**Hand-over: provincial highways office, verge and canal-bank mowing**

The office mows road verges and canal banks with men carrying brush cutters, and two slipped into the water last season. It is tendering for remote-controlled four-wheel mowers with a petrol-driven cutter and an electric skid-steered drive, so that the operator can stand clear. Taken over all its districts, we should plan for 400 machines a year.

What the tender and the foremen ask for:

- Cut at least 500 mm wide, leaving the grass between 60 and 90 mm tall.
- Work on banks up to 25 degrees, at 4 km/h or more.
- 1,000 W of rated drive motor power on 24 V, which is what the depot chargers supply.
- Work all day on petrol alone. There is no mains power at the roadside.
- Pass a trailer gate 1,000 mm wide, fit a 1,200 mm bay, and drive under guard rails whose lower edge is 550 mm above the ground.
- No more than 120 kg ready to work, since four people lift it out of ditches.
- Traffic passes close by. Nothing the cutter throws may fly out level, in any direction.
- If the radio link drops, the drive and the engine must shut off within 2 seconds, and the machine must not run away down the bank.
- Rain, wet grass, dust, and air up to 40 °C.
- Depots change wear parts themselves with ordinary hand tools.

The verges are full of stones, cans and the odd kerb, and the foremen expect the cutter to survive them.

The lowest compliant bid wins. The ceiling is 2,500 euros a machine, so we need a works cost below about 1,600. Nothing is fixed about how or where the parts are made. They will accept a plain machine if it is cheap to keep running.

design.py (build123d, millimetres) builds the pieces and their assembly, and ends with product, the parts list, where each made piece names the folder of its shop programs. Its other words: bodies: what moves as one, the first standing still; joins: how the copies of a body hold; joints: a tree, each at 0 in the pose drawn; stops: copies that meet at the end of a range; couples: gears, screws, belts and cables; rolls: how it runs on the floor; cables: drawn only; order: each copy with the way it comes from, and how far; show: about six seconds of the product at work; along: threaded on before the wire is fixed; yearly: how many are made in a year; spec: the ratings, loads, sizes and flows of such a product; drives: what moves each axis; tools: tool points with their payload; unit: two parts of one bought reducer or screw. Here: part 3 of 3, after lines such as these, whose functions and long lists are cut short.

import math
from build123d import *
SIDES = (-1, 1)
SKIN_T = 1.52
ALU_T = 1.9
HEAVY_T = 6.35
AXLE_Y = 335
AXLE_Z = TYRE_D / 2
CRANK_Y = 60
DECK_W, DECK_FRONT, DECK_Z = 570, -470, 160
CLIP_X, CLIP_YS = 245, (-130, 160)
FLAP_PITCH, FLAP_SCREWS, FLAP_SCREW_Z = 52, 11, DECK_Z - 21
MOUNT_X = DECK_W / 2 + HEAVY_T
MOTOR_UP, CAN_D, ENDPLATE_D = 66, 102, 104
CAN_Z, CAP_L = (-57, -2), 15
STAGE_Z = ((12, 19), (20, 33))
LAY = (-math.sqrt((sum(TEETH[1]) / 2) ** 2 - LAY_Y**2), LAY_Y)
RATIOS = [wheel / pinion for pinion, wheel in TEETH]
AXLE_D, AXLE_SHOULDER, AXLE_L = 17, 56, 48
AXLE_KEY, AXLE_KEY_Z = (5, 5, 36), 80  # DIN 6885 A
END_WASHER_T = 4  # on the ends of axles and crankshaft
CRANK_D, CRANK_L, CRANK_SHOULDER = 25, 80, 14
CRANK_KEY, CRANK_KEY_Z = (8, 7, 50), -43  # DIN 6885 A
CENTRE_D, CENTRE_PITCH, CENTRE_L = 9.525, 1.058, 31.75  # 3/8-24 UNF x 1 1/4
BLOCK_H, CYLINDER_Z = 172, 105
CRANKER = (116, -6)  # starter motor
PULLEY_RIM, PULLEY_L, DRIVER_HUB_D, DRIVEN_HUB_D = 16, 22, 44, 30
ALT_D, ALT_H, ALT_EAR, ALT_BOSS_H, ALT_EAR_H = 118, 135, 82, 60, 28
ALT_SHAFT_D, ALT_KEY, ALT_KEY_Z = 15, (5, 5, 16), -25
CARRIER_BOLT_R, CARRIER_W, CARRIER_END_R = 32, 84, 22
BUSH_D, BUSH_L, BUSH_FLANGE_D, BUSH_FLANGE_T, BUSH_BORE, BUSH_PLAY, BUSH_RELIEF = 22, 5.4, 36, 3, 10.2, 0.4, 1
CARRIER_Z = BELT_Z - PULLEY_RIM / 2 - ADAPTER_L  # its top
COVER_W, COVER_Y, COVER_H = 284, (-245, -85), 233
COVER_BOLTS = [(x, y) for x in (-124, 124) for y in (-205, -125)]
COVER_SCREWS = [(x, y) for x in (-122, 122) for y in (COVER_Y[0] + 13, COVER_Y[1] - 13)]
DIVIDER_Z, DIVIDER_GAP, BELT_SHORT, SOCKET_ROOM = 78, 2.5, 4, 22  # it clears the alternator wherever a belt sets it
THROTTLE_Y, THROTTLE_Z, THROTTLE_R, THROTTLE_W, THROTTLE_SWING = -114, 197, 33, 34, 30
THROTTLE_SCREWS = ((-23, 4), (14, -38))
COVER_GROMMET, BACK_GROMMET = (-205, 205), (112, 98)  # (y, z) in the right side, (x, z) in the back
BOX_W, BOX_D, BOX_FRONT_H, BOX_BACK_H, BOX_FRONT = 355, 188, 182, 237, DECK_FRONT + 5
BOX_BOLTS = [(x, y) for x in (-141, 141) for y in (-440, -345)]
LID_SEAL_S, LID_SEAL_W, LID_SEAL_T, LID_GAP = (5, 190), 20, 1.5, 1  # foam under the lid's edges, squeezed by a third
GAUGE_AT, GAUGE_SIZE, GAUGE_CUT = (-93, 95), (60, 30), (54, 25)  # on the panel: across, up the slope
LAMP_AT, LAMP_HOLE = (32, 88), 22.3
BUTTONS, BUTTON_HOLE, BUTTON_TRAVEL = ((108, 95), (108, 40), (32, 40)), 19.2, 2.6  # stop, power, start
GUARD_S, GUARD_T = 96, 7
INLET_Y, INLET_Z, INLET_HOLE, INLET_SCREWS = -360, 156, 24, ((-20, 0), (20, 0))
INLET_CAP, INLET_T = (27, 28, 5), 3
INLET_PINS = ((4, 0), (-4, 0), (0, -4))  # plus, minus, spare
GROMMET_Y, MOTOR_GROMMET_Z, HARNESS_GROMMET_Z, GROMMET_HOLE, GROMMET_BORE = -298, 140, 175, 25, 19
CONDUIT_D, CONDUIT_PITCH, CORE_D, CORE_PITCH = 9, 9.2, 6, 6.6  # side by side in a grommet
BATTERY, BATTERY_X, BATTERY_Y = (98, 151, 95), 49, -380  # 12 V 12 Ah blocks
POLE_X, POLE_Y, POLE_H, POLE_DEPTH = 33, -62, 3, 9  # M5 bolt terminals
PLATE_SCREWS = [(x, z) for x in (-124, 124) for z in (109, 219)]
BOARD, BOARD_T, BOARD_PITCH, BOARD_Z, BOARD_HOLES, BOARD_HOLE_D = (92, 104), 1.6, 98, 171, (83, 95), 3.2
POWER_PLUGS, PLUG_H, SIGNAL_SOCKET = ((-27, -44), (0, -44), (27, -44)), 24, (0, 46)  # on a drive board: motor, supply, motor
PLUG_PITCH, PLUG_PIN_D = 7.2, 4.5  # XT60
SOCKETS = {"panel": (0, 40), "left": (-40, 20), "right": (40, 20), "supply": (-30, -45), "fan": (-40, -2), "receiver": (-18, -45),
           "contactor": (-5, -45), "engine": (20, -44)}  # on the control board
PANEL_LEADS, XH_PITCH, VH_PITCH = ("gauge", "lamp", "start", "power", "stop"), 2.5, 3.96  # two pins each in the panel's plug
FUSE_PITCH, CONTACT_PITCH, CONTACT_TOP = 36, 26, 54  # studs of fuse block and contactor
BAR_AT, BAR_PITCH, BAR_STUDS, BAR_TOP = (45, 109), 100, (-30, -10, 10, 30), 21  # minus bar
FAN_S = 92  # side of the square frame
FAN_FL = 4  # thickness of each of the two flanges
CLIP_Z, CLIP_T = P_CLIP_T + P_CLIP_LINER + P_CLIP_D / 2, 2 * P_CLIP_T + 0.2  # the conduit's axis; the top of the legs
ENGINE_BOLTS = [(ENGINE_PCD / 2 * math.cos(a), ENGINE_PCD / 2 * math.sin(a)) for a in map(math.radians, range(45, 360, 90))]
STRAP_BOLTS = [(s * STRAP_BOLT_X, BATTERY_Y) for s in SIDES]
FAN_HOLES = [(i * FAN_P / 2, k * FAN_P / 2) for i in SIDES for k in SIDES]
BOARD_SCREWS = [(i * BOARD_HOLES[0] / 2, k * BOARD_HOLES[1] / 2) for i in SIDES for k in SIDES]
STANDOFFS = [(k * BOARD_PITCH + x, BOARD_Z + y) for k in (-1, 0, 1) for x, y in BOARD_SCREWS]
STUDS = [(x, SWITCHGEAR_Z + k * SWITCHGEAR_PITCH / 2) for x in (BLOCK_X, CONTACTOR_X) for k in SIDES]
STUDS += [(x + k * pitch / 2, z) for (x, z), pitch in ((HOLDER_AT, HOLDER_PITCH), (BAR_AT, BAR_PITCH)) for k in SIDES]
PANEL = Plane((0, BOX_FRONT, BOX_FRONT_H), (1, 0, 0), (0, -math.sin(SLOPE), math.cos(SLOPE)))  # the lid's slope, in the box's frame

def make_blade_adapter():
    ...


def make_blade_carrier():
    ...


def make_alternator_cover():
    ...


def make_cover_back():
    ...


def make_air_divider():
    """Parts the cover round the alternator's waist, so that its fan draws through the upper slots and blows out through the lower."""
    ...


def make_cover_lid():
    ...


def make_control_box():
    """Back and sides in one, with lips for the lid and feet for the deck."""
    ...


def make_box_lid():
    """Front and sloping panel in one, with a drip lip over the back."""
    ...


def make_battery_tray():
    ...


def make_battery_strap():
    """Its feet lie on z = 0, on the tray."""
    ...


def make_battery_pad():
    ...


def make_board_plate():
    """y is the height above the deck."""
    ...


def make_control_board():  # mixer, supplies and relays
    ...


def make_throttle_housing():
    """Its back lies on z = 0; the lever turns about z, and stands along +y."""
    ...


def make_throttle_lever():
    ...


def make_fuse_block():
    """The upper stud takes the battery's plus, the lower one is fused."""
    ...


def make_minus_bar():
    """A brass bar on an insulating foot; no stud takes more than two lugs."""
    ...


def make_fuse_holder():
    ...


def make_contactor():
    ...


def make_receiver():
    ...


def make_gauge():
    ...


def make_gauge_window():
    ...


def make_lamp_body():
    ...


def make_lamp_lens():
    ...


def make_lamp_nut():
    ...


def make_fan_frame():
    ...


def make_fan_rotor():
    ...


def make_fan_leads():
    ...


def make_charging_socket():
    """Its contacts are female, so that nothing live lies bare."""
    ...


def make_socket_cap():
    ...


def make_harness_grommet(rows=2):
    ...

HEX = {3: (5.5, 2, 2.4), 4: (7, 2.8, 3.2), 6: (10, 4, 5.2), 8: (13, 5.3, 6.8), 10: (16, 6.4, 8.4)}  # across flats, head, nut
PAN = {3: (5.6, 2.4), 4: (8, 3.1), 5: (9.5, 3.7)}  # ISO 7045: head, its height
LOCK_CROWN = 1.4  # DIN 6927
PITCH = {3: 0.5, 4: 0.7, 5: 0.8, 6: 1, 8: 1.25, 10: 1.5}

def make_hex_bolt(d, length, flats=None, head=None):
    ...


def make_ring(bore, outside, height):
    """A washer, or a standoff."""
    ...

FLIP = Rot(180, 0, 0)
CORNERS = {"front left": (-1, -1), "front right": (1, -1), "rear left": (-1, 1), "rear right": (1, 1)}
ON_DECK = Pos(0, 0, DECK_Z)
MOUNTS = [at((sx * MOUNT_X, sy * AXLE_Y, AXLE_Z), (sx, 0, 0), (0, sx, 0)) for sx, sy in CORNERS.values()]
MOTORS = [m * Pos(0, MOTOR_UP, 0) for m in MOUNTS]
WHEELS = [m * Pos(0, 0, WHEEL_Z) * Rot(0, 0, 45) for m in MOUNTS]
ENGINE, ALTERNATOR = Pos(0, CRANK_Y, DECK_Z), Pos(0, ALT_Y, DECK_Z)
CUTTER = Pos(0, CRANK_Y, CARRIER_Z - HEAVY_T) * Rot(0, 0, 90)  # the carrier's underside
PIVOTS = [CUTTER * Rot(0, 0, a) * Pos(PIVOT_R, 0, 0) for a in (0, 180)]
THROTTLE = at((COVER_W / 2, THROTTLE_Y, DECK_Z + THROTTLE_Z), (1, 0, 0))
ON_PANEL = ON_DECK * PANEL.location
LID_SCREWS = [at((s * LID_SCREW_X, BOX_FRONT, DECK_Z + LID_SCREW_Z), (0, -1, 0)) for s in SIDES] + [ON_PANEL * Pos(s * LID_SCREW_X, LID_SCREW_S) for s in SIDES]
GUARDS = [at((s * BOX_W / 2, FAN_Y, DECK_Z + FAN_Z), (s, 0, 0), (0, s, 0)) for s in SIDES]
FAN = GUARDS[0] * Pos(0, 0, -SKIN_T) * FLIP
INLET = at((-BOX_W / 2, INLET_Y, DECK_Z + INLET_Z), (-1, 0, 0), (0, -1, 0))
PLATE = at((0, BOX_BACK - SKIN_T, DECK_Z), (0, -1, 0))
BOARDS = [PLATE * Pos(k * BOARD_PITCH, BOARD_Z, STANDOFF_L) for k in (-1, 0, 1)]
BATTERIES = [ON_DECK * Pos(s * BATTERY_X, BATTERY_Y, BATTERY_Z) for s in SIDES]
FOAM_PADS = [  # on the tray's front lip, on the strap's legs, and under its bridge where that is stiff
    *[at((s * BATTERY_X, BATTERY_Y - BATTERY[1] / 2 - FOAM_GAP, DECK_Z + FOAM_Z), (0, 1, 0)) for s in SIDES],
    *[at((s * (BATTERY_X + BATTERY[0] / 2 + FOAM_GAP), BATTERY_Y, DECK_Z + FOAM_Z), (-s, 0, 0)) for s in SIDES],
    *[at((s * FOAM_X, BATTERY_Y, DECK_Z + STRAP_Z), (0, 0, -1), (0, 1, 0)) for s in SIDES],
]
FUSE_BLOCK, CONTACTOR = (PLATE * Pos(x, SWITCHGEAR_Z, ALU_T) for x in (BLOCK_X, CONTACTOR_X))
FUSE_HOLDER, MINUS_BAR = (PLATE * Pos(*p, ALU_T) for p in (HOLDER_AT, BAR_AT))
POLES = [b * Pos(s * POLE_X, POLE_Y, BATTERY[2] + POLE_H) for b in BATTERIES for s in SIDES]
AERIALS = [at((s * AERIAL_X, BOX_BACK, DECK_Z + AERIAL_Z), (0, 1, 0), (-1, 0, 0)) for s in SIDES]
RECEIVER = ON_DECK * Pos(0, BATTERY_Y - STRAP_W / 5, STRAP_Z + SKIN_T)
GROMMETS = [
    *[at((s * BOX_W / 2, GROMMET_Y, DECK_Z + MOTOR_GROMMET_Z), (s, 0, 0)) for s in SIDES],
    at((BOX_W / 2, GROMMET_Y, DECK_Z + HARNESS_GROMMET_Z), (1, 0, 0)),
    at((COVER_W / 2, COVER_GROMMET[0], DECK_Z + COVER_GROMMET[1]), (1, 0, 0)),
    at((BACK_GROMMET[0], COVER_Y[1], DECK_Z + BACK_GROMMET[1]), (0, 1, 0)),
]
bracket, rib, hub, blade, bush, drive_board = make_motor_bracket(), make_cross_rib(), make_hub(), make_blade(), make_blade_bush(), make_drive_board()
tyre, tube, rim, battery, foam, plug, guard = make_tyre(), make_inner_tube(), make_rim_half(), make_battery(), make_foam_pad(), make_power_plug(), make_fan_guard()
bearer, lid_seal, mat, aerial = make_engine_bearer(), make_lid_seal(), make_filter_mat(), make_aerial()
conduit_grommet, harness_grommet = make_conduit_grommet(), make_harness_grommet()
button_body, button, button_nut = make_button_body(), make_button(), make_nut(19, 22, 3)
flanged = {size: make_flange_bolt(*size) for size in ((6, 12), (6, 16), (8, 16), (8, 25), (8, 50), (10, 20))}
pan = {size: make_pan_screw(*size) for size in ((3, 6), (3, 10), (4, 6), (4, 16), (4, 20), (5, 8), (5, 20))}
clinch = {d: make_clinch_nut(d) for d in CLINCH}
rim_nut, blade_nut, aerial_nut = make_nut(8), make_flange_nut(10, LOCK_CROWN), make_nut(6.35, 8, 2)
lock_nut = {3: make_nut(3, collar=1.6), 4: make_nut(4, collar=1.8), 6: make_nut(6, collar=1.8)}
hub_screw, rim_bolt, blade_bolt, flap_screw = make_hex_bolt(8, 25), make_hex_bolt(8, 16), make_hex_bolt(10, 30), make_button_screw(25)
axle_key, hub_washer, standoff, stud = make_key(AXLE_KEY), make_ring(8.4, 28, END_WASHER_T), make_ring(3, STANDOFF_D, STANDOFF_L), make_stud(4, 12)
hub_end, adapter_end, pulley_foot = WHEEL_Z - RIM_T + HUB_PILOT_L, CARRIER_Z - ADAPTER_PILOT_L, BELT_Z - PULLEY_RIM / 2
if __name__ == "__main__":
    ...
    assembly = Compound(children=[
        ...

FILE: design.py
        Pos(0, CRANK_Y, CARRIER_Z) * FLIP * make_blade_adapter(),  # Blade adapter-1
        Pos(0, CRANK_Y, adapter_end) * FLIP * make_ring(10.5, 36, END_WASHER_T),  # Centre washer-1
        Pos(0, CRANK_Y, adapter_end - END_WASHER_T) * FLIP * make_hex_bolt(CENTRE_D, CENTRE_L, 14.3, 6),  # Centre bolt-1
        CUTTER * make_blade_carrier(),  # Blade carrier-1
        *[CUTTER * Pos(s * CARRIER_BOLT_R, 0, 0) * FLIP * flanged[10, 20] for s in SIDES],  # Carrier bolt
        *[p * Pos(0, 0, -BUSH_L) * blade for p in PIVOTS],  # Blade
        *[p * Pos(0, 0, -BUSH_L) * bush for p in PIVOTS],  # Blade bush
        *[p * Pos(0, 0, -BUSH_L - BUSH_FLANGE_T) * FLIP * blade_bolt for p in PIVOTS],  # Blade bolt
        *[p * Pos(0, 0, HEAVY_T) * blade_nut for p in PIVOTS],  # Blade nut

        ON_DECK * make_alternator_cover(),  # Alternator cover-1
        ON_DECK * make_cover_back(),  # Cover back-1
        ON_DECK * Pos(0, 0, DIVIDER_Z) * make_air_divider(),  # Air divider-1
        ON_DECK * Pos(0, 0, COVER_H - SKIN_T) * make_cover_lid(),  # Cover lid-1
        *[Pos(x, y, DECK_Z + SKIN_T) * flanged[6, 12] for x, y in COVER_BOLTS],  # Bolt M6x12
        *[Pos(x, y, DECK_Z + COVER_H - 2 * SKIN_T) * FLIP * clinch[5] for x, y in COVER_SCREWS],  # Clinch nut M5
        *[Pos(x, y, DECK_Z + COVER_H) * pan[5, 8] for x, y in COVER_SCREWS],  # Screw M5x8
        THROTTLE * make_throttle_housing(),  # Throttle housing-1
        THROTTLE * Pos(0, 0, THROTTLE_W / 2) * make_throttle_lever(),  # Throttle lever-1
        *[THROTTLE * Pos(x, y, -SKIN_T) * FLIP * clinch[5] for x, y in THROTTLE_SCREWS],  # Clinch nut M5
        *[THROTTLE * Pos(x, y, 12) * pan[5, 20] for x, y in THROTTLE_SCREWS],  # Throttle screw

        ON_DECK * make_control_box(),  # Control box-1
        ON_DECK * make_box_lid(),  # Box lid-1
        *[Pos(x, y, DECK_Z + SKIN_T) * flanged[6, 12] for x, y in BOX_BOLTS],  # Bolt M6x12
        *[p * Pos(0, 0, -SKIN_T - LID_SEAL_T / 2) * Rot(0, a, 0) * lid_seal for p, a in zip(LID_SCREWS[2:], (180, 0))],  # Lid seal
        *[p * Pos(0, 0, -2 * SKIN_T - gap) * FLIP * clinch[5] for p, gap in zip(LID_SCREWS, (0, 0, LID_GAP, LID_GAP))],  # Clinch nut M5
        *[p * pan[5, 8] for p in LID_SCREWS],  # Screw M5x8
        *[p * conduit_grommet for p in GROMMETS[:2]],  # Conduit grommet
        *[p * harness_grommet for p in GROMMETS[2:4]],  # Harness grommet
        GROMMETS[4] * make_harness_grommet(rows=1),  # Starter grommet-1
        ON_PANEL * Pos(*GAUGE_AT) * make_gauge(),  # Battery gauge-1
        ON_PANEL * Pos(*GAUGE_AT) * make_gauge_window(),  # Gauge window-1
        ON_PANEL * Pos(*LAMP_AT) * make_lamp_body(),  # Lamp-1
        ON_PANEL * Pos(*LAMP_AT) * make_lamp_lens(),  # Lamp lens-1
        ON_PANEL * Pos(*LAMP_AT, -SKIN_T) * FLIP * make_lamp_nut(),  # Lamp nut-1
        *[ON_PANEL * Pos(*p) * button_body for p in BUTTONS[:2]],  # Latching switch
        *[ON_PANEL * Pos(*p) * button for p in BUTTONS[:2]],  # Latching button
        ON_PANEL * Pos(*BUTTONS[2]) * button_body,  # Momentary switch-1
        ON_PANEL * Pos(*BUTTONS[2]) * button,  # Momentary button-1
        *[ON_PANEL * Pos(*p, -SKIN_T) * FLIP * button_nut for p in BUTTONS],  # Switch nut
        FAN * make_fan_frame(),  # Fan frame-1
        FAN * make_fan_rotor(),  # Fan rotor-1
        FAN * make_fan_leads(),  # Fan leads-1
        *[g * guard for g in GUARDS],  # Fan guard
        *[g * mat for g in GUARDS],  # Filter mat
        *[GUARDS[0] * Pos(x, y, GUARD_T) * pan[4, 20] for x, y in FAN_HOLES],  # Fan screw
        *[GUARDS[1] * Pos(x, y, GUARD_T) * pan[4, 16] for x, y in FAN_HOLES],  # Guard screw
        *[g * Pos(x, y, -SKIN_T - behind) * FLIP * lock_nut[4] for g, behind in zip(GUARDS, (FAN_FL, 0)) for x, y in FAN_HOLES],  # Guard nut
        INLET * make_charging_socket(),  # Charging socket-1
        INLET * Pos(0, 0, INLET_T) * make_socket_cap(),  # Socket cap-1
        *[INLET * Pos(x, y, INLET_T) * pan[3, 10] for x, y in INLET_SCREWS],  # Socket screw
        *[INLET * Pos(x, y, -SKIN_T) * FLIP * lock_nut[3] for x, y in INLET_SCREWS],  # Socket nut
        *[a * aerial for a in AERIALS],  # Aerial
        *[a * Pos(0, 0, -SKIN_T) * FLIP * aerial_nut for a in AERIALS],  # Aerial nut

        PLATE * make_board_plate(),  # Board plate-1
        *[PLATE * Pos(x, y, -SKIN_T) * FLIP * clinch[4] for x, y in PLATE_SCREWS],  # Clinch nut M4
        *[PLATE * Pos(x, y, ALU_T) * pan[4, 6] for x, y in PLATE_SCREWS],  # Plate screw
        *[PLATE * Pos(x, y) * standoff for x, y in STANDOFFS],  # Standoff
        *[b * drive_board for b in BOARDS[::2]],  # Drive board
        BOARDS[1] * make_control_board(),  # Control board-1
        *[b * Pos(x, y, BOARD_T) * pan[3, 6] for b in BOARDS for x, y in BOARD_SCREWS],  # Board screw
        *[b * Pos(*POWER_PLUGS[1], BOARD_T) * plug for b in BOARDS[::2]],  # Power plug
        *[b * Pos(x, y, BOARD_T) * plug for b in BOARDS[::2] for x, y in POWER_PLUGS[::2]],  # Motor plug
        *[PLATE * Pos(x, y) * stud for x, y in STUDS],  # Stud
        FUSE_BLOCK * make_fuse_block(),  # Fuse block-1
        FUSE_HOLDER * make_fuse_holder(),  # Fuse holder-1
        MINUS_BAR * make_minus_bar(),  # Minus bar-1
        CONTACTOR * make_contactor(),  # Contactor-1
        *[PLATE * Pos(x, y, ALU_T + 4) * lock_nut[4] for x, y in STUDS],  # Stud nut
        ON_DECK * Pos(0, BATTERY_Y, 0) * make_battery_tray(),  # Battery tray-1
        ON_DECK * Pos(0, BATTERY_Y, SKIN_T) * make_battery_pad(),  # Battery pad-1
        *[p * battery for p in BATTERIES],  # Battery
        *[p * pan[5, 8] for p in POLES],  # Pole screw
        *[p * foam for p in FOAM_PADS],  # Foam pad
        ON_DECK * Pos(0, BATTERY_Y, SKIN_T) * make_battery_strap(),  # Battery strap-1
        *[Pos(x, y, DECK_Z + 2 * SKIN_T) * flanged[6, 12] for x, y in STRAP_BOLTS],  # Bolt M6x12
        RECEIVER * make_receiver(),  # Receiver-1
    ])


# ---------------------------------------------------------------- wiring


def spot(place, x=0, y=0, z=0):
    return (place * Pos(x, y, z)).position


def lead(d, colour, *corners):
    """A cable on the frame along straight runs, with each corner rounded as far as its runs allow."""
    points = [Vector(p) for p in corners]
    runs = [b - a for a, b in zip(points, points[1:])]
    ways = [run.normalized() for run in runs]
    turns = [0, *(math.tan(math.radians(u.get_angle(v)) / 2) for u, v in zip(ways, ways[1:])), 0]
    room = [0.98 * run.length / max(a + b, 0.01) for run, a, b in zip(runs, turns, turns[1:])]
    through = [(points[0], ways[0])]
    for k in range(1, len(points) - 1):
        reach = min(room[k - 1], room[k], 45) * turns[k]
        if reach > 0.01:
            through += [(points[k] - ways[k - 1] * reach, ways[k - 1]), (points[k] + ways[k] * reach, ways[k])]
    through.append((points[-1], ways[-1]))
    return {"d": d, "finish": f"{colour} rubber", "through": [["frame", [round(v, 2) for v in p], [round(v, 3) for v in way]] for p, way in through]}


def front(point, by):
    """So far in front of a terminal that faces forward."""
    return point - Vector(0, by, 0)


def socket(name):
    return spot(BOARDS[1], *SOCKETS[name], BOARD_T)


def power_plug(side, k, pole=0):
    return spot(BOARDS[1 + side], POWER_PLUGS[k][0] + pole * PLUG_PITCH / 2, POWER_PLUGS[k][1], BOARD_T + PLUG_H)


def motor_leads(s):
    """From both motors of a side, in conduit, through one grommet; from there the cores run on to their drive board."""
    x, z = s * (MOUNT_X + CAN_Z[0] - 6), AXLE_Z + MOTOR_UP + ENDPLATE_D / 2 + 2
    low, high, run, end = *(DECK_Z + MOTOR_GROMMET_Z + k * CONDUIT_PITCH / 2 for k in SIDES), DECK_Z + CLIP_Z, s * (BOX_W / 2 - 8)
    return [
        lead(CONDUIT_D, "black", (x, 8 - AXLE_Y, z), (x, GROMMET_Y, high), (end, GROMMET_Y, high)),
        lead(CONDUIT_D, "black", (x, AXLE_Y - 8, z), (x, AXLE_Y - 58, z), (s * CLIP_X, AXLE_Y - 92, run), (s * CLIP_X, 120 - AXLE_Y, run), (s * 220, GROMMET_Y, low), (end, GROMMET_Y, low)),
        *[lead(3.5, colour, (end, GROMMET_Y, height + 2 * k), (s * 152, GROMMET_Y, height + 2 * k), (s * 152, -338 - 2 * k, height + 2 * k),
               *[(s * 96, -338 - 2 * k, height + 2 * k)] * (way < 0), front(power_plug(s, 1 + s * way, -s * k), 22 + 2 * k), power_plug(s, 1 + s * way, -s * k))
          for height, way in ((low, 1), (high, -1)) for k, colour in zip(SIDES, ("black", "red"))],
    ]


def harness(column, row):
    """One core's way from inside the cover, round the loop, into the control box."""
    out, up = column * CORE_PITCH / 2, row * CORE_PITCH / 2
    y, z, low = COVER_GROMMET[0] + out, DECK_Z + COVER_GROMMET[1] + up, DECK_Z + HARNESS_GROMMET_Z + up
    return (92, y, z), (224 + out, y, z), (224 + out, GROMMET_Y - out, low), (BOX_W / 2 - 2, GROMMET_Y - out, low), (150 + out, GROMMET_Y - out, low)


def panel_lead(name, place, depth, *via):
    pins = socket("panel") + Vector((PANEL_LEADS.index(name) - len(PANEL_LEADS) // 2) * 2 * XH_PITCH, 0, 0)
    return lead(3, "black", spot(ON_PANEL, *place, -depth), spot(ON_PANEL, *place, -depth - 14), *via, front(pins, 26), pins)


LUGS_AT = [spot(p, z=PAN[5][1] + 0.1) for p in POLES]
UPWARD, PIN = Vector(0, 0, 21), Vector(VH_PITCH / 2, 0, 0)
FUSED, UNFUSED = (spot(FUSE_BLOCK, 0, s * FUSE_PITCH / 2, 30) for s in SIDES)
SWITCHED, LIVE = (spot(CONTACTOR, 0, s * CONTACT_PITCH / 2, CONTACT_TOP) for s in SIDES)
COIL = spot(CONTACTOR, -13, 0, 46)
MINUS = [spot(MINUS_BAR, x, 0, BAR_TOP) for x in BAR_STUDS]  # controls and charger; left drive; right drive; battery and alternator
ALT_PLUS, ALT_MINUS = (spot(ALTERNATOR, 36, y, ALT_H + 8) for y in (12, -12))
STARTER_PLUS, STARTER_COIL = (spot(ENGINE, CRANKER[0] + 24, CRANKER[1] + y, 66) for y in (-8, -20))
BRANCH_IN, BRANCH_OUT = (spot(FUSE_HOLDER, x, -4, 20) for x in (-6, 6))
CHARGE_PLUS, CHARGE_MINUS = (spot(INLET, *pin, -24) for pin in INLET_PINS[:2])
MAGNETO = spot(ENGINE, -101.5, 50, 66)  # the terminals of the magneto's stop and the flywheel brake's release, on the governor's plate
ENGINE_LEAD_X, STARTER_X = (BACK_GROMMET[0] + s * CORE_PITCH / 2 for s in SIDES)
BACK_Z = DECK_Z + BACK_GROMMET[1]


def cables():
    signal = [spot(b, *SIGNAL_SOCKET, BOARD_T) for b in BOARDS[::2]]
    coax = [spot(a, z=-9) for a in AERIALS]
    bowden = spot(THROTTLE, 0, -48, THROTTLE_W / 2)
    return [
        *motor_leads(-1), *motor_leads(1),
        lead(6, "black", LUGS_AT[1], LUGS_AT[2]),
        lead(6, "red", LUGS_AT[0], (-126, LUGS_AT[0].Y, LUGS_AT[0].Z), front(UNFUSED, 70), UNFUSED),
        lead(6, "black", LUGS_AT[3], (MINUS[3].X, -418, MINUS[3].Z), MINUS[3]),
        lead(5, "black", LUGS_AT[3], (BOX_BOLTS[2][0], LUGS_AT[3].Y, LUGS_AT[3].Z), (*BOX_BOLTS[2], DECK_Z + SKIN_T + 6)),  # earth strap
        lead(6, "red", FUSED, front(FUSED, 58), (-111, -336, 272), (122, -360, 278), front(LIVE, 24), LIVE),  # clear of the battery strap
        lead(5, "red", SWITCHED, front(SWITCHED, 34), (118, -374, 296), (-60, -362, 306), front(power_plug(-1, 1, 1), 34), power_plug(-1, 1, 1)),
        lead(5, "red", SWITCHED, front(SWITCHED, 48), (112, -382, 272), front(power_plug(1, 1, 1), 40), power_plug(1, 1, 1)),
        lead(5, "black", MINUS[1], front(MINUS[1], 46), (-70, -349, MINUS[1].Z), front(power_plug(-1, 1, -1), 32), power_plug(-1, 1, -1)),
        lead(5, "black", MINUS[2], front(MINUS[2], 44), front(power_plug(1, 1, -1), 34), power_plug(1, 1, -1)),
        lead(6, "black", ALT_PLUS, ALT_PLUS + 3 * UPWARD, *harness(1, 1), (153, -400, 330), (150, -400, LIVE.Z), front(LIVE, 22), LIVE),
        lead(6, "black", ALT_MINUS, ALT_MINUS + 3 * UPWARD, *harness(-1, 1), (140, -405, 305), (64, -405, 284), (66, -362, 270), front(MINUS[3], 20), MINUS[3]),
        lead(6, "black", STARTER_PLUS, STARTER_PLUS - 1.8 * UPWARD, (142, -6, 188), (STARTER_X, -30, BACK_Z), (STARTER_X, -135, BACK_Z),
             *harness(1, -1), (160, -386, 305), (162, -386, LIVE.Z), front(LIVE, 20), LIVE),
        lead(5, "black", STARTER_COIL, STARTER_COIL - 1.4 * UPWARD, (ENGINE_LEAD_X + 12, 2, 198), (ENGINE_LEAD_X, -16, BACK_Z), (ENGINE_LEAD_X, -150, BACK_Z),
             (80, -196, 300), *harness(-1, -1), (138, -352, 318), (60, -346, 316), front(socket("engine"), 40), socket("engine")),
        *[lead(4, "grey", socket(name), front(socket(name), 30), front(end, 30), end) for name, end in zip(("left", "right"), signal)],
        lead(4, "black", (ENGINE_LEAD_X, COVER_Y[1] + 10, BACK_Z), (ENGINE_LEAD_X, -50, BACK_Z), (-126, -50, BACK_Z), (-126, MAGNETO.Y, MAGNETO.Z), MAGNETO),
        lead(4, "red", FUSED, front(FUSED, 20), (-108, -333, 268), front(BRANCH_IN, 31), BRANCH_IN),
        lead(2.8, "red", BRANCH_OUT, front(BRANCH_OUT, 22), front(socket("supply"), 32) - PIN, socket("supply") - PIN),
        lead(2.8, "black", MINUS[0], front(MINUS[0], 20), front(socket("supply"), 30) + PIN, socket("supply") + PIN),
        lead(2.8, "red", CHARGE_PLUS, CHARGE_PLUS + Vector(14, 0, 0), (-100, -368, 320), (-46, -342, 312), front(BRANCH_OUT, 38), BRANCH_OUT),
        lead(2.8, "black", CHARGE_MINUS, CHARGE_MINUS + Vector(14, 0, 0), (-100, -352, 326), (6, -346, 312), front(MINUS[0], 36), MINUS[0]),
        lead(3, "black", spot(FAN, 0, -FAN_S / 2 - 11, 1.6), spot(FAN, 0, -FAN_S / 2 - 11, 30), (-120, -380, 318), front(socket("fan"), 50), socket("fan")),
        lead(3, "black", COIL, front(COIL, 14), (108, -343, 272), (30, -326, 280), (10, -326, 300), front(socket("contactor"), 30), socket("contactor")),
        lead(4, "grey", spot(RECEIVER, 0, 9, 7), spot(RECEIVER, 0, 21, 7), (-6, -366, 292), (-16, -340, 296), front(socket("receiver"), 22), socket("receiver")),
        *[lead(1.5, "grey", spot(RECEIVER, s * 23, 0, 7), spot(RECEIVER, s * 44, 0, 7), (s * 48, -368, 324), (s * 84, -348, 332), (s * 146, -334, 346), front(end, 24), end) for s, end in zip(SIDES, coax)],
        panel_lead("stop", BUTTONS[0], 37, (70, -376, 330)),
        panel_lead("power", BUTTONS[1], 37, (56, -384, 312), (13, -336, 330)),
        panel_lead("start", BUTTONS[2], 37, (0, -384, 312)),
        panel_lead("lamp", LAMP_AT, 42, (-13, -352, 322)),
        panel_lead("gauge", GAUGE_AT, 18, (-50, -358, 337)),
        lead(5, "black", bowden, (bowden.X, bowden.Y, 247), (156, -56, 243), (-130, -60, 237), (-130, 20, 235), spot(ENGINE, -110, 10, CYLINDER_Z - 30)),  # throttle
    ]


# ---------------------------------------------------------------- parts list and order of assembly

X, Y, Z, BELOW, AHEAD, LEFT = [1, 0, 0], [0, 1, 0], [0, 0, 1], [0, 0, -1], [0, -1, 0], [-1, 0, 0]

OFF_PANEL, UNDER_PANEL = list(PANEL.z_dir), list(-PANEL.z_dir)
GEARMOTOR = "DC gear motor 24 V 250 W, 3000 rpm, with spur gearbox 39:1, 76 rpm, 28 N m"
WHEEL = "pneumatic wheel 3.50-6, chevron tread, split steel rim, 330 x 96, 150 kg"
PETROL = "vertical-shaft petrol engine 224 cc, 4.8 kW, shaft 25 x 80, recoil and 24 V start, spring-applied flywheel brake with 24 V release"
GENERATOR = "alternator 28 V 35 A with regulator and fan, self-exciting, for either sense of rotation"
GEARMOTOR_PARTS = {  # copies in a unit, material, finish, grams
    "Gear case": (1, "aluminium", "aluminium", 450), "Gear cover": (1, "aluminium", "aluminium", 240), "Motor can": (1, "steel, ferrite", "black paint", 780),
    "Motor cap": (1, "aluminium", "aluminium", 150), "Armature": (1, "steel, copper", "copper", 1200), "Layshaft": (1, "hardened steel", "steel", 110),
    "Output shaft": (1, "hardened steel", "steel", 580), "Armature bearing 6001": (2, "bearing steel", "steel", 22), "Layshaft bearing 626": (2, "bearing steel", "steel", 8),
    "Tail bearing 6002": (1, "bearing steel", "steel", 30), "Output bearing 6004": (1, "bearing steel", "steel", 69), "Shaft seal": (1, "rubber NBR", "black rubber", 7),
}
WHEEL_PARTS = {
    "Outer rim": (1, "steel", "white paint", 740), "Inner rim": (1, "steel", "white paint", 740),
    "Tyre": (1, "rubber", "black rubber", 1700), "Inner tube": (1, "butyl rubber", "black rubber", 250),
    "Rim bolt": (4, "steel", "zinc steel", 12), "Rim nut": (4, "steel", "zinc steel", 5),
}
ENGINE_PARTS = {
    "Crankcase": (1, "cast aluminium", "aluminium", 7200), "Crankshaft": (1, "forged steel, cast iron", "steel", 5000), "Valve cover": (1, "steel", "zinc steel", 200),
    "Engine shroud": (1, "PP", "#c8102e plastic", 420), "Recoil cover": (1, "PA6", "black plastic", 520), "Shroud spine": (1, "PP", "black plastic", 50),
    "Starter grip": (1, "PA6", "black plastic", 35), "Fuel tank": (1, "HDPE", "black plastic", 400), "Fuel cap": (1, "PA6", "black plastic", 45),
    "Air cleaner": (1, "PP", "black plastic", 420), "Carburettor": (1, "zinc, steel", "zinc steel", 480), "Silencer": (1, "steel", "black paint", 1100),
    "Starter motor": (1, "steel, copper", "blackened steel", 1100), "Dipstick": (1, "PA6", "yellow plastic", 12),
    "Drain plug": (1, "steel", "zinc steel", 25), "Plug cap": (1, "silicone", "black rubber", 15),
}
SWITCHES = {"stop button": ("Latching", 1), "power button": ("Latching", 2), "start button": ("Momentary", 1)}
BLACK, RED = "black paint", "#c00018 paint"


def copies(piece, first, last=None):
    return [f"{piece}-{k}" for k in range(first, (last or first) + 1)]


def share(piece, count, k):
    """The copies of a piece that belong to the k-th corner."""
    return copies(piece, count * (k - 1) + 1, count * k)


def unit(parts, k=1):
    return [copy for piece, (count, *_) in parts.items() for copy in share(piece, count, k)]


def made(name, material, finish, **more):
    return {name: {"folder": name.lower().replace(" ", "_"), "material": material, "finish": finish, **more}}


def bought(name, material, finish, grams, *threads, **more):
    return {"bought": name, "material": material, "finish": finish, "grams": grams, **({"threads": list(threads)} if threads else {}), **more}


def thread(male, d, z0, z1, x=0, y=0, pitch=None):
    return {"male": male, "d": d, "pitch": pitch or PITCH[d], "from": [x, y, z0], "to": [x, y, z1]}


def flange_bolt(d, length, grams):
    plain = max(2 * PITCH[d], length - 2 * d - 6.5)
    return bought(f"serrated hex flange bolt M{d} x {length}, class 8.8, zinc plated, DIN 6921", "steel, class 8.8", "zinc steel", grams, thread(True, d, -plain, -length))


def flange_nut(d, grams):
    return bought(f"serrated flange nut M{d}, class 8, zinc plated, DIN 6923", "steel, class 8", "zinc steel", grams, thread(False, d, 0, d))


def parallel_key(size, grams):
    return bought("parallel key DIN6885 A {} x {} x {}, steel C45".format(*size), "steel C45", "bright steel", grams)


def pieces():
    units = {piece: bought(name, *data) for name, parts in ((GEARMOTOR, GEARMOTOR_PARTS), (WHEEL, WHEEL_PARTS), (PETROL, ENGINE_PARTS)) for piece, (_, *data) in parts.items()}
    units["Output shaft"]["threads"] = [thread(False, 8, AXLE_SHOULDER + AXLE_L, AXLE_SHOULDER + AXLE_L - 22)]
    units["Rim bolt"]["threads"] = [thread(True, 8, 0, -16)]
    units["Rim nut"]["threads"] = [thread(False, 8, 0, HEX[8][2])]
    units["Crankcase"]["threads"] = [thread(False, 8, 0, 22, x, y) for x, y in ENGINE_BOLTS]
    units["Crankshaft"]["threads"] = [thread(False, CENTRE_D, -CRANK_L, 36 - CRANK_L, pitch=CENTRE_PITCH)]
    switches = {kind: f"panel push button 19 mm, {kind.lower()}, flush, 5 A" for kind in ("Latching", "Momentary")}
    lamp, gauge = "signal lamp 22 mm, LED, 24 V AC/DC, green, screw terminals", "battery gauge 24 V, snap-in, 60 x 30"
    fan, throttle = "axial fan 92 x 92 x 25, 24 V, 87 m3/h", "throttle control with friction lever and T-grip"
    clip = "P-clip 9 mm, band 12 wide, rubber-lined steel, M5"
    guard, inlet = "louvred filter guard for a 92 mm fan, with washable mat", "charging socket, 3 poles, female, 16 A, with sprung splash cap"
    aerial = "stub aerial 2.4 GHz, right angle, with sealed SMA bulkhead and coax tail"
    shaft_end, pole_top = -CRANK_SHOULDER - PULLEY_L, BATTERY[2] + POLE_H
    return {
        **made("Deck", "mild steel S235", BLACK), **made("Engine doubler", "mild steel S235", BLACK), **made("Cross rib", "mild steel S235", BLACK),
        **made("Baffle", "mild steel S235", BLACK), **made("Engine bearer", "mild steel S235", BLACK), **made("Motor bracket", "mild steel S235", BLACK),
        **made("Flap", "rubber NR", "#26292e rubber"), **made("Flap strip", "mild steel S235", BLACK), **made("Flap cheek", "mild steel S235", BLACK),
        **made("Hub", "steel C45", "zinc steel"), **made("Blade adapter", "steel C45", "zinc steel"),
        **made("Engine pulley", "steel C45", "zinc steel"), **made("Alternator pulley", "steel C45", "zinc steel"),
        **made("Blade carrier", "structural steel S355", "zinc steel"), **made("Blade", "alloy steel 42CrMo4", BLACK),
        **made("Blade bush", "case-hardening steel 16MnCr5", "blackened steel"),
        **made("Pivot bracket", "mild steel S235", BLACK), **made("Tension arm", "mild steel S235", BLACK), **made("Belt shield", "steel DC01", BLACK),
        **made("Alternator cover", "steel DC01", BLACK), **made("Cover back", "steel DC01", BLACK), **made("Cover lid", "steel DC01", BLACK),
        **made("Air divider", "steel DC01", BLACK),
        **made("Control box", "steel DC01", RED), **made("Box lid", "steel DC01", RED), **made("Lid seal", "foam", "dark grey foam"),
        **made("Battery tray", "steel DC01", BLACK), **made("Battery strap", "steel DC01", BLACK),
        **made("Battery pad", "rubber NR", "black rubber"), **made("Foam pad", "foam", "dark grey foam"),
        **made("Board plate", "aluminium 5052-H32", "aluminium"), **made("Drive board", "FR4", "green"), **made("Control board", "FR4", "green"),
        **units,
        "Alternator": bought(GENERATOR, "aluminium, steel, copper", "aluminium", 2300, thread(False, 8, ALT_EAR_H, ALT_EAR_H - 14, ALT_EAR)),
        "Alternator rotor": bought(GENERATOR, "steel, copper", "steel", 1600, thread(True, 14, shaft_end + 1, shaft_end - 12, pitch=1.5)),
        "Belt": bought("cogged V-belt XPZ 687, 9.7 x 8", "rubber", "black rubber", 45),
        "Throttle housing": bought(throttle, "PA6", "black plastic", 70), "Throttle lever": bought(throttle, "steel, PA6", "black plastic", 55),
        "Battery": bought("sealed lead-acid traction battery 12 V 12 Ah, 151 x 98 x 95, M5 bolt terminals", "ABS, lead", "dark grey plastic", 3600,
                          *[thread(False, 5, pole_top, pole_top - POLE_DEPTH, s * POLE_X, POLE_Y) for s in SIDES]),
        "Fuse block": bought("fuse block with strip fuse 60 A, 32 V, M5 studs", "PA6, brass", "black plastic", 70),
        "Minus bar": bought("bus bar 100 A, four M5 studs, on an insulating foot", "PA6, brass", "brass", 55),
        "Fuse holder": bought("fuse holder with ATO blade fuse 10 A, 32 V, 6.3 mm tabs", "PA6, brass", "black plastic", 9),
        "Contactor": bought("DC contactor 100 A, coil 24 V 6 W", "PA6, copper", "black plastic", 190),
        "Receiver": bought("radio receiver 2.4 GHz, 6 channels, 5 V, two aerial sockets, with failsafe", "ABS", "dark grey plastic", 15),
        "Aerial": bought(aerial, "TPE, brass", "black plastic", 9, thread(True, 6.35, 0, -9, pitch=0.706)),
        "Aerial nut": bought(aerial, "brass", "brass", 0.5, thread(False, 6.35, 0, 2, pitch=0.706)),
        "Power plug": bought("XT60 male board socket with its female plug, 30 A, 60 A peak", "PA6, brass", "yellow plastic", 7),
        "Motor plug": bought("XT60 female board socket with its male plug, 30 A, 60 A peak", "PA6, brass", "yellow plastic", 7),
        "Battery gauge": bought(gauge, "ABS", "black plastic", 20), "Gauge window": bought(gauge, "PC", "#7d8590 plastic", 1),
        "Lamp": bought(lamp, "PA6", "black plastic", 14, thread(True, 22, 0, -27, pitch=1.5)), "Lamp lens": bought(lamp, "PC", "#10a060 plastic", 4),
        "Lamp nut": bought(lamp, "PA6", "black plastic", 2, thread(False, 22, 0, 5, pitch=1.5)),
        **{f"{kind} switch": bought(name, "stainless steel 304", "stainless steel", 22, thread(True, 19, 0, -16, pitch=1)) for kind, name in switches.items()},
        **{f"{kind} button": bought(name, "stainless steel 304", "stainless steel", 4) for kind, name in switches.items()},
        "Switch nut": bought("panel nut M19 x 1", "nickel brass", "nickel", 4, thread(False, 19, 0, 3, pitch=1)),
        "Fan frame": bought(fan, "pbt, glass-filled", "black plastic", 49.9), "Fan rotor": bought(fan, "pbt, glass-filled, on a steel ring magnet", "dark grey plastic", 34.4),
        "Fan leads": bought(fan, "copper wire in pvc", "red and black plastic", 0.18),
        "Fan guard": bought(guard, "ABS", "black plastic", 28), "Filter mat": bought(guard, "open-cell foam", "dark grey foam", 1),
        "Charging socket": bought(inlet, "PA6", "black plastic", 14), "Socket cap": bought(inlet, "PA6", "black plastic", 4),
        **{f"{use} grommet": bought(f"blind grommet for a 25 mm hole, 1.5 mm panel, pierced for the {use.lower()}", "rubber", "black rubber", 3) for use in ("Conduit", "Harness", "Starter")},
        "Clip band": bought(clip, "zinc steel", "zinc steel", 5.2), "Clip liner": bought(clip, "rubber", "black rubber", 1),
        "Axle key": parallel_key(AXLE_KEY, 7), "Alternator key": parallel_key(ALT_KEY, 3), "Crank key": parallel_key(CRANK_KEY, 21),
        "Bolt M6x12": flange_bolt(6, 12, 7.5), "Stay bolt": flange_bolt(6, 16, 8.5), "Bolt M8x16": flange_bolt(8, 16, 16), "Engine bolt": flange_bolt(8, 25, 19),
        "Motor bolt": flange_bolt(8, 50, 29), "Carrier bolt": flange_bolt(10, 20, 28), "Motor nut": flange_nut(8, 8), "Pivot nut": flange_nut(10, 13),
        "Centre bolt": bought("hex bolt 3/8-24 UNF x 1 1/4, grade 8", "steel, grade 8", "zinc steel", 26, thread(True, CENTRE_D, 0, -CENTRE_L, pitch=CENTRE_PITCH)),
        "Blade bolt": bought("hex bolt M10 x 30, class 10.9, zinc flake, DIN 933", "steel, class 10.9", "zinc steel", 28, thread(True, 10, -3, -30)),
        "Blade nut": bought("all-metal flange lock nut M10, class 10, zinc flake, DIN 6927", "steel, class 10", "zinc steel", 14, thread(False, 10, 0, 10 + LOCK_CROWN)),
        "Centre washer": bought("heavy washer 3/8, 36 x 4, hardened", "steel", "zinc steel", 29),
        "Hub washer": bought("heavy washer M8, 28 x 4, hardened", "steel", "zinc steel", 18),
        "Flap screw": {"bought": "ISO7380 M6x25", "finish": "zinc steel"},
        **{piece: {"bought": size} for piece, size in {
            "Hub screw": "ISO4017 M8x25", "Pivot bolt": "ISO4017 M10x80", "Pole screw": "ISO7045 M5x8",
            "Pulley nut": "ISO4035 M14x1.5", "Pulley washer": "ISO7089 M14", "Flap nut": "ISO7040 M6",
            "Screw M5x8": "ISO7045 M5x8", "Throttle screw": "ISO7045 M5x20", "Fan screw": "ISO7045 M4x20",
            "Guard screw": "ISO7045 M4x16", "Guard nut": "ISO10511 M4",
            "Plate screw": "ISO7045 M4x6", "Socket screw": "ISO7045 M3x10", "Socket nut": "ISO10511 M3", "Board screw": "ISO7045 M3x6",
            "Clinch nut M4": "CLINCH M4", "Clinch nut M5": "CLINCH M5", "Clinch nut M6": "CLINCH M6",
            "Standoff": "STANDOFF M3x10", "Stud": "STUD M4x12", "Stud nut": "ISO10511 M4"}.items()},
    }


def put(names, way, travel=30):
    return {"put": names, "from": way, "travel": travel}


def reach_in(names, *path):
    return {"put": names, "path": list(path)}


def group(name, *steps):
    return {"group": name, "steps": list(steps)}


def board_plugs(k):
    return copies("Power plug", k) + share("Motor plug", 2, k)


def corner_steps(k, sx):
    out = [sx, 0, 0]
    return [
        put(unit(GEARMOTOR_PARTS, k), out, 100), put(share("Motor bolt", 3, k), out, 60),
        reach_in(share("Motor nut", 3, k)[:2], [-16 * sx, 0, 0], [0, 0, 200]), reach_in(share("Motor nut", 3, k)[2:], [-16 * sx, 0, 0], [0, 0, -120]),
        put(copies("Axle key", k), [0, sx, 0], 10), put(copies("Hub", k), out, 55), put(copies("Hub washer", k), out, 10), put(copies("Hub screw", k), out),
        put(unit(WHEEL_PARTS, k), out, 100), put(share("Bolt M8x16", 4, k), out),
    ]


def order():
    """Every thread that has neither a lock nut nor a serrated flange goes in with medium thread-locker."""
    return [
        {"put": ["Deck-1"]}, put(copies("Clinch nut M6", 1, 14) + copies("Clinch nut M5", 1, 4), BELOW, 110), put(copies("Clinch nut M6", 15, 18), Z, 8),
        put(copies("Cross rib", 1, 2), BELOW, 110), put(["Engine doubler-1", "Baffle-1"], BELOW, 110), put(copies("Engine bearer", 1, 2), BELOW, 110),
        put(["Motor bracket-1", "Motor bracket-3", "Flap cheek-1"], LEFT), put(["Motor bracket-2", "Motor bracket-4", "Flap cheek-2"], X),
        *[step for k, (sx, _) in enumerate(CORNERS.values(), 1) for step in corner_steps(k, sx)],
        *[put([f"Clip band-{k}", f"Clip liner-{k}"], Z) for k in range(1, 5)], put(copies("Screw M5x8", 1, 4), Z),
        put(unit(ENGINE_PARTS), Z, 120), put(copies("Engine bolt", 1, 4), BELOW),
        put(["Alternator-1", "Alternator rotor-1"], Z, 70), put(["Pivot bracket-1", "Tension arm-1"], Z, 150), put(copies("Stay bolt", 1, 4), Z),
        put(["Pivot bolt-1"], Z, 90), put(["Pivot nut-1"], BELOW), put(["Bolt M8x16-17"], Z),
        put(["Alternator key-1", "Crank key-1"], X, 12), put(["Alternator pulley-1", "Engine pulley-1"], BELOW, 80), put(["Pulley washer-1"], BELOW), put(["Pulley nut-1"], BELOW),
        {"put": ["Belt-1"], "in_place": "wound"},  # it is endless: slipped over the pulleys with the alternator swung in, then tensioned and clamped
        put(["Belt shield-1"], BELOW, 100), put(copies("Bolt M6x12", 1, 4), BELOW),
        put(["Blade adapter-1"], BELOW, 60), put(["Centre washer-1"], BELOW), put(["Centre bolt-1"], BELOW, 40),
        group("cutter bar", {"put": ["Blade carrier-1"]}, put(copies("Blade", 1, 2), BELOW), put(copies("Blade bush", 1, 2), BELOW),
              put(copies("Blade bolt", 1, 2), BELOW, 40), put(copies("Blade nut", 1, 2), Z)),
        put(["@cutter bar"], BELOW, 50), put(copies("Carrier bolt", 1, 2), BELOW),
        group("cover", {"put": ["Alternator cover-1"]}, reach_in(["Clinch nut M5-5", "Clinch nut M5-7"], [0, 0, -10], [0, 170, 0]),
              reach_in(copies("Clinch nut M5", 9, 10), [-10, 0, 0], [0, 80, 0]),
              put(["Air divider-1"], Y, 170), group("back", {"put": ["Cover back-1"]}, put(["Clinch nut M5-6", "Clinch nut M5-8"], BELOW, 240)), put(["@back"], Y),
              put(["Harness grommet-2"], X, 10), put(["Starter grommet-1"], Y, 10), put(["Throttle housing-1", "Throttle lever-1"], X), put(copies("Throttle screw", 1, 2), X, 45)),
        put(["@cover"], Z, 300), put(copies("Bolt M6x12", 5, 8), Z), put(["Cover lid-1"], Z), put(copies("Screw M5x8", 5, 8), Z),
        group("box", {"put": ["Control box-1"]}, put(copies("Clinch nut M4", 1, 4), Y),
              *[reach_in(copies("Clinch nut M5", k), [0, 8, 0], [-60 * s, 0, 0], [0, 0, 200]) for k, s in zip((11, 12), SIDES)],
              *[reach_in(copies("Clinch nut M5", k), list(-8 * PANEL.z_dir), [-60 * s, 0, 0], [0, 0, 80]) for k, s in zip((13, 14), SIDES)],
              put(["Conduit grommet-1"], LEFT), put(["Conduit grommet-2", "Harness grommet-1"], X), put(["Charging socket-1", "Socket cap-1"], LEFT),
              put(["Fan guard-1", "Filter mat-1"], LEFT), put(["Fan guard-2", "Filter mat-2"], X), put(copies("Aerial", 1, 2), Y),
              *[reach_in(copies("Aerial nut", k), [0, -12, 0], [-40 * s, 0, 0], [0, 0, 80]) for k, s in enumerate(SIDES, 1)],
              reach_in(["Fan frame-1", "Fan rotor-1", "Fan leads-1"], [60, 0, 0], [0, 0, 220]),
              put(copies("Fan screw", 1, 4) + copies("Socket screw", 1, 2), LEFT), put(copies("Guard screw", 1, 4), X),
              *[reach_in(copies("Guard nut", k), [8.5, 0, 0], [0, -math.copysign(12, y), 0], [60, 0, 0], [0, 0, 220]) for k, (y, _) in enumerate(FAN_HOLES, 1)],
              reach_in(copies("Guard nut", 5, 8), [-60, 0, 0], [0, 0, 220]), reach_in(copies("Socket nut", 1, 2), [60, 0, 0], [0, 0, 100])),
        put(["@box"], Z, 250), put(copies("Bolt M6x12", 9, 12), Z),
        group("electrics", {"put": ["Board plate-1"]}, put(copies("Standoff", 1, 12) + copies("Stud", 1, len(STUDS)), Y, 20),
              put(["Fuse block-1", "Fuse holder-1", "Minus bar-1", "Contactor-1"], AHEAD), put(copies("Stud nut", 1, len(STUDS)), AHEAD)),
        put(["@electrics"], AHEAD, 200), put(copies("Plate screw", 1, 4), AHEAD),
        *[step for k in (1, 2) for step in (group(f"bridge {k}", {"put": copies("Drive board", k)}, put(board_plugs(k), AHEAD)), put([f"@bridge {k}"], AHEAD, 200))],
        put(["Control board-1"], AHEAD, 200), put(copies("Board screw", 1, 12), AHEAD),
        group("tray", {"put": ["Battery tray-1"]}, put(["Battery pad-1"], Z), put(copies("Foam pad", 1, 2), Z), *[put(copies("Battery", k), Z, 40) for k in (1, 2)]),
        put(["@tray"], AHEAD, 180),
        group("strap", {"put": ["Battery strap-1"]}, put(copies("Foam pad", 3, 6), AHEAD, 55)), put(["@strap"], Z, 250), put(copies("Bolt M6x12", 13, 14), Z), put(["Receiver-1"], Z),
        put(copies("Pole screw", 1, 4), Z),
        group("lid", {"put": ["Box lid-1"]}, put(copies("Lid seal", 1, 2), UNDER_PANEL),
              put(["Battery gauge-1", "Gauge window-1"], OFF_PANEL), put(["Lamp-1", "Lamp lens-1"], OFF_PANEL, 50), put(["Lamp nut-1"], UNDER_PANEL, 45),
              *[put([f"{kind} switch-{k}", f"{kind} button-{k}"], OFF_PANEL, 45) for kind, k in SWITCHES.values()], put(copies("Switch nut", 1, 3), UNDER_PANEL, 40)),
        put(["@lid"], Z, 250), put(copies("Screw M5x8", 9, 10), AHEAD), put(copies("Screw M5x8", 11, 12), OFF_PANEL),
        put(["Flap-1"], AHEAD), put(["Flap-2"], AHEAD), put(["Flap strip-1"], AHEAD), put(copies("Flap screw", 1, FLAP_SCREWS), AHEAD), put(copies("Flap nut", 1, FLAP_SCREWS), Y, 15),
    ]


def hinge(name, place, axis, on="frame", **more):
    return {"name": name, "type": "hinge", "on": on, "moves": name, "at": list(place.position), "axis": axis, **more}


WHEELED, PRESSED = list(enumerate(CORNERS, 1)), list(enumerate(SWITCHES, 1))
product = {
    "name": "Remote-controlled four-wheel mower",
    "yearly": 400,
    "pieces": pieces(),
    "bodies": {
        "frame": ["Deck-1"],
        **{f"{c} wheel": [f"{p}-{k}" for p in ("Output shaft", "Axle key", "Hub", "Hub washer", "Hub screw")] + unit(WHEEL_PARTS, k) + share("Bolt M8x16", 4, k) for k, c in WHEELED},
        **{f"{c} layshaft": copies("Layshaft", k) for k, c in WHEELED},
        **{f"{c} armature": copies("Armature", k) for k, c in WHEELED},
        "cutter": ["Crankshaft-1", "Crank key-1", "Engine pulley-1", "Blade adapter-1", "Centre washer-1", "Centre bolt-1", "Blade carrier-1",
                   *[c for p in ("Carrier bolt", "Blade bush", "Blade bolt", "Blade nut") for c in copies(p, 1, 2)]],
        "blade 1": ["Blade-1"], "blade 2": ["Blade-2"],
        "alternator": ["Alternator rotor-1", "Alternator key-1", "Alternator pulley-1", "Pulley washer-1", "Pulley nut-1"],
        "throttle": ["Throttle lever-1"], "fan": ["Fan rotor-1"], **{name: copies(f"{kind} button", k) for name, (kind, k) in SWITCHES.items()},
    },
    "joins": [
        *[[c, "Deck-1", "weld"] for c in ["Engine doubler-1", "Baffle-1", *copies("Cross rib", 1, 2), *copies("Motor bracket", 1, 4), *copies("Flap cheek", 1, 2)]],  # MIG fillets, stitched
        *[[c, other, "weld"] for c in copies("Engine bearer", 1, 2) for other in ("Deck-1", "Cross rib-1", "Baffle-1")],  # MIG fillets
        ["Air divider-1", "Alternator cover-1", "weld"],  # TIG, stitched
        ["Cover back-1", "Alternator cover-1", "weld"],  # TIG corner seams
        *[[c, "Deck-1", "press"] for c in copies("Clinch nut M6", 1, 18) + copies("Clinch nut M5", 1, 4)],
        *[[f"Clinch nut M5-{k}", "Cover back-1" if k in (6, 8) else "Alternator cover-1", "press"] for k in range(5, 11)],
        *[[c, "Control box-1", "press"] for c in copies("Clinch nut M5", 11, 14) + copies("Clinch nut M4", 1, 4)],
        *[[c, "Board plate-1", "press"] for c in copies("Standoff", 1, 12) + copies("Stud", 1, len(STUDS))],
        *[[c, f"Drive board-{k}", "solder"] for k in (1, 2) for c in board_plugs(k)],
        ["Battery gauge-1", "Box lid-1", "snap"],
        *[[c, "Box lid-1", "glue"] for c in copies("Lid seal", 1, 2)],  # adhesive tape
        *[[c, "Battery strap-1", "glue"] for c in ["Receiver-1", *copies("Foam pad", 3, 6)]],  # adhesive tape
        *[[c, "Battery tray-1", "glue"] for c in ["Battery pad-1", *copies("Foam pad", 1, 2)]],  # adhesive tape
    ],
    "joints": [
        *[hinge(f"{c} wheel", WHEELS[k - 1], X) for k, c in WHEELED],
        *[hinge(f"{c} layshaft", MOUNTS[k - 1] * Pos(*LAY, STAGE_Z[0][1]), X) for k, c in WHEELED],
        *[hinge(f"{c} armature", MOTORS[k - 1], X) for k, c in WHEELED],
        hinge("cutter", ENGINE, BELOW),
        *[hinge(f"blade {k}", p, Z, "cutter") for k, p in enumerate(PIVOTS, 1)],
        hinge("alternator", ALTERNATOR, BELOW),
        hinge("throttle", THROTTLE, X, range=[-THROTTLE_SWING, THROTTLE_SWING], holds_by=["Throttle lever-1", "Throttle housing-1"]),
        hinge("fan", FAN, X),
        *[{**hinge(name, ON_PANEL * Pos(*BUTTONS[k - 1]), UNDER_PANEL), "type": "slide", "range": [0, BUTTON_TRAVEL]} for k, name in PRESSED],
    ],
    "stops": [{"joint": "throttle", "at": s * THROTTLE_SWING, "between": ["Throttle lever-1", "Throttle housing-1"]} for s in SIDES],
    "couples": [
        *[{"follows": f"{c} layshaft", "drive": f"{c} wheel", "ratio": -RATIOS[1], "between": [f"Layshaft-{k}", f"Output shaft-{k}"], "unit": True} for k, c in WHEELED],
        *[{"follows": f"{c} armature", "drive": f"{c} layshaft", "ratio": -RATIOS[0], "between": [f"Armature-{k}", f"Layshaft-{k}"], "unit": True} for k, c in WHEELED],
        {"follows": "alternator", "drive": "cutter", "between": ["Alternator pulley-1", "Engine pulley-1"], "belt": "Belt-1"},
    ],
    "drives": [
        *[{"joint": f"{c} wheel", "by": [f"Motor can-{k}", f"Armature-{k}"], "rated": 28, "peak": 42, "speed": 456} for k, c in WHEELED],
        {"joint": "cutter", "by": ["Crankcase-1", "Crankshaft-1"], "rated": 13, "peak": 14, "speed": 18000},
    ],
    "tools": [{"on": "Blade carrier-1", "at": list(CUTTER.position), "payload_kg": 0}],
    "rolls": {"along": AHEAD, "wheels": [[f"{c} wheel", f"Tyre-{k}"] for k, c in WHEELED]},
    # 24 V, 60 A (80 A for a minute): two 12 V 12 Ah blocks with M5 bolt terminals, through the strip fuse, in 6 and 10 mm2; the alternator (28 V, 35 A) feeds the fused side.
    # All returns meet on the minus bar, two lugs a stud at most; the earth strap runs from the battery's minus to the deck.
    # 24 V switched, 2 x 40 A peak: through the contactor to each drive board, whose bridge feeds the two motors of its side by 2 x 2.5 mm2 each, in conduit.
    # Each motor has a shunt in its own lead, read both ways: the side's duty is held so that neither passes 20 A (42 N m) driving or braking, nor 13.4 A for long.
    # 24 V, 10 A: from the fused side through the blade fuse, in 1.25 mm2 (AWG 16), to the charging socket and the control board's JST VH socket.
    # 24 V control, 3 A: through that board's own fuse and the power button; it feeds fan, lamp and gauge. The panel's five leads share one plug.
    # 5 V, 1 A: the control board's converter, for the processor and the receiver, which has an aerial behind each top corner of the box.
    # 12 V and 5 V, 0.03 A: each drive board's regulators, for its gate drivers and current amplifiers.
    # Leads to the panel, the fan, the contactor's coil and the engine are sheathed, with two or three cores. No plug fits the socket of another job.
    # The grey leads between the boards carry PWM, enable and the braking relays' coil current to each drive board, and its two currents and temperature back.
    # Starter: fused 24 V by its own core, back through the earth strap; its solenoid, the magneto's stop wire and the flywheel brake's release hang on the control board's relays by a screw-locked 630 V plug.
    # The stop button breaks the feed of the coils of contactor, braking relays and ignition relay: the drives drop, each motor is shorted, the ignition is earthed and the flywheel is braked.
    # So do the power button, a blown fuse and loss of signal. Shorted, the motors (0.4 ohm) let it creep at 0.23 m/s on 20 degrees and 0.34 on 30.
    # There are no holding brakes or encoders: it is parked across the slope. The engine's flywheel brake stops the cutter.
    "cables": cables(),
    "order": order(),
    "show": [
        {"move": {"power button": BUTTON_TRAVEL, "throttle": THROTTLE_SWING}, "seconds": 0.6},
        {"move": {"start button": BUTTON_TRAVEL, "cutter": 180, "fan": 360}, "seconds": 0.6},
        {"move": {"start button": 0, "roll": 900, "cutter": 2520, "fan": 1800}, "seconds": 3, "steady": True},
        {"move": {"roll": 300, "cutter": 3960, "fan": 2880}, "seconds": 2, "steady": True},
    ],
    "spec": {
        "size": [880, 1000, 455], "grams": 110000,
        "volts": 24, "watts": 1000,
        "loads": [{"joint": "front left wheel", "newton_metres": 42}, {"joint": "cutter", "newton_metres": 14}],
    },
}
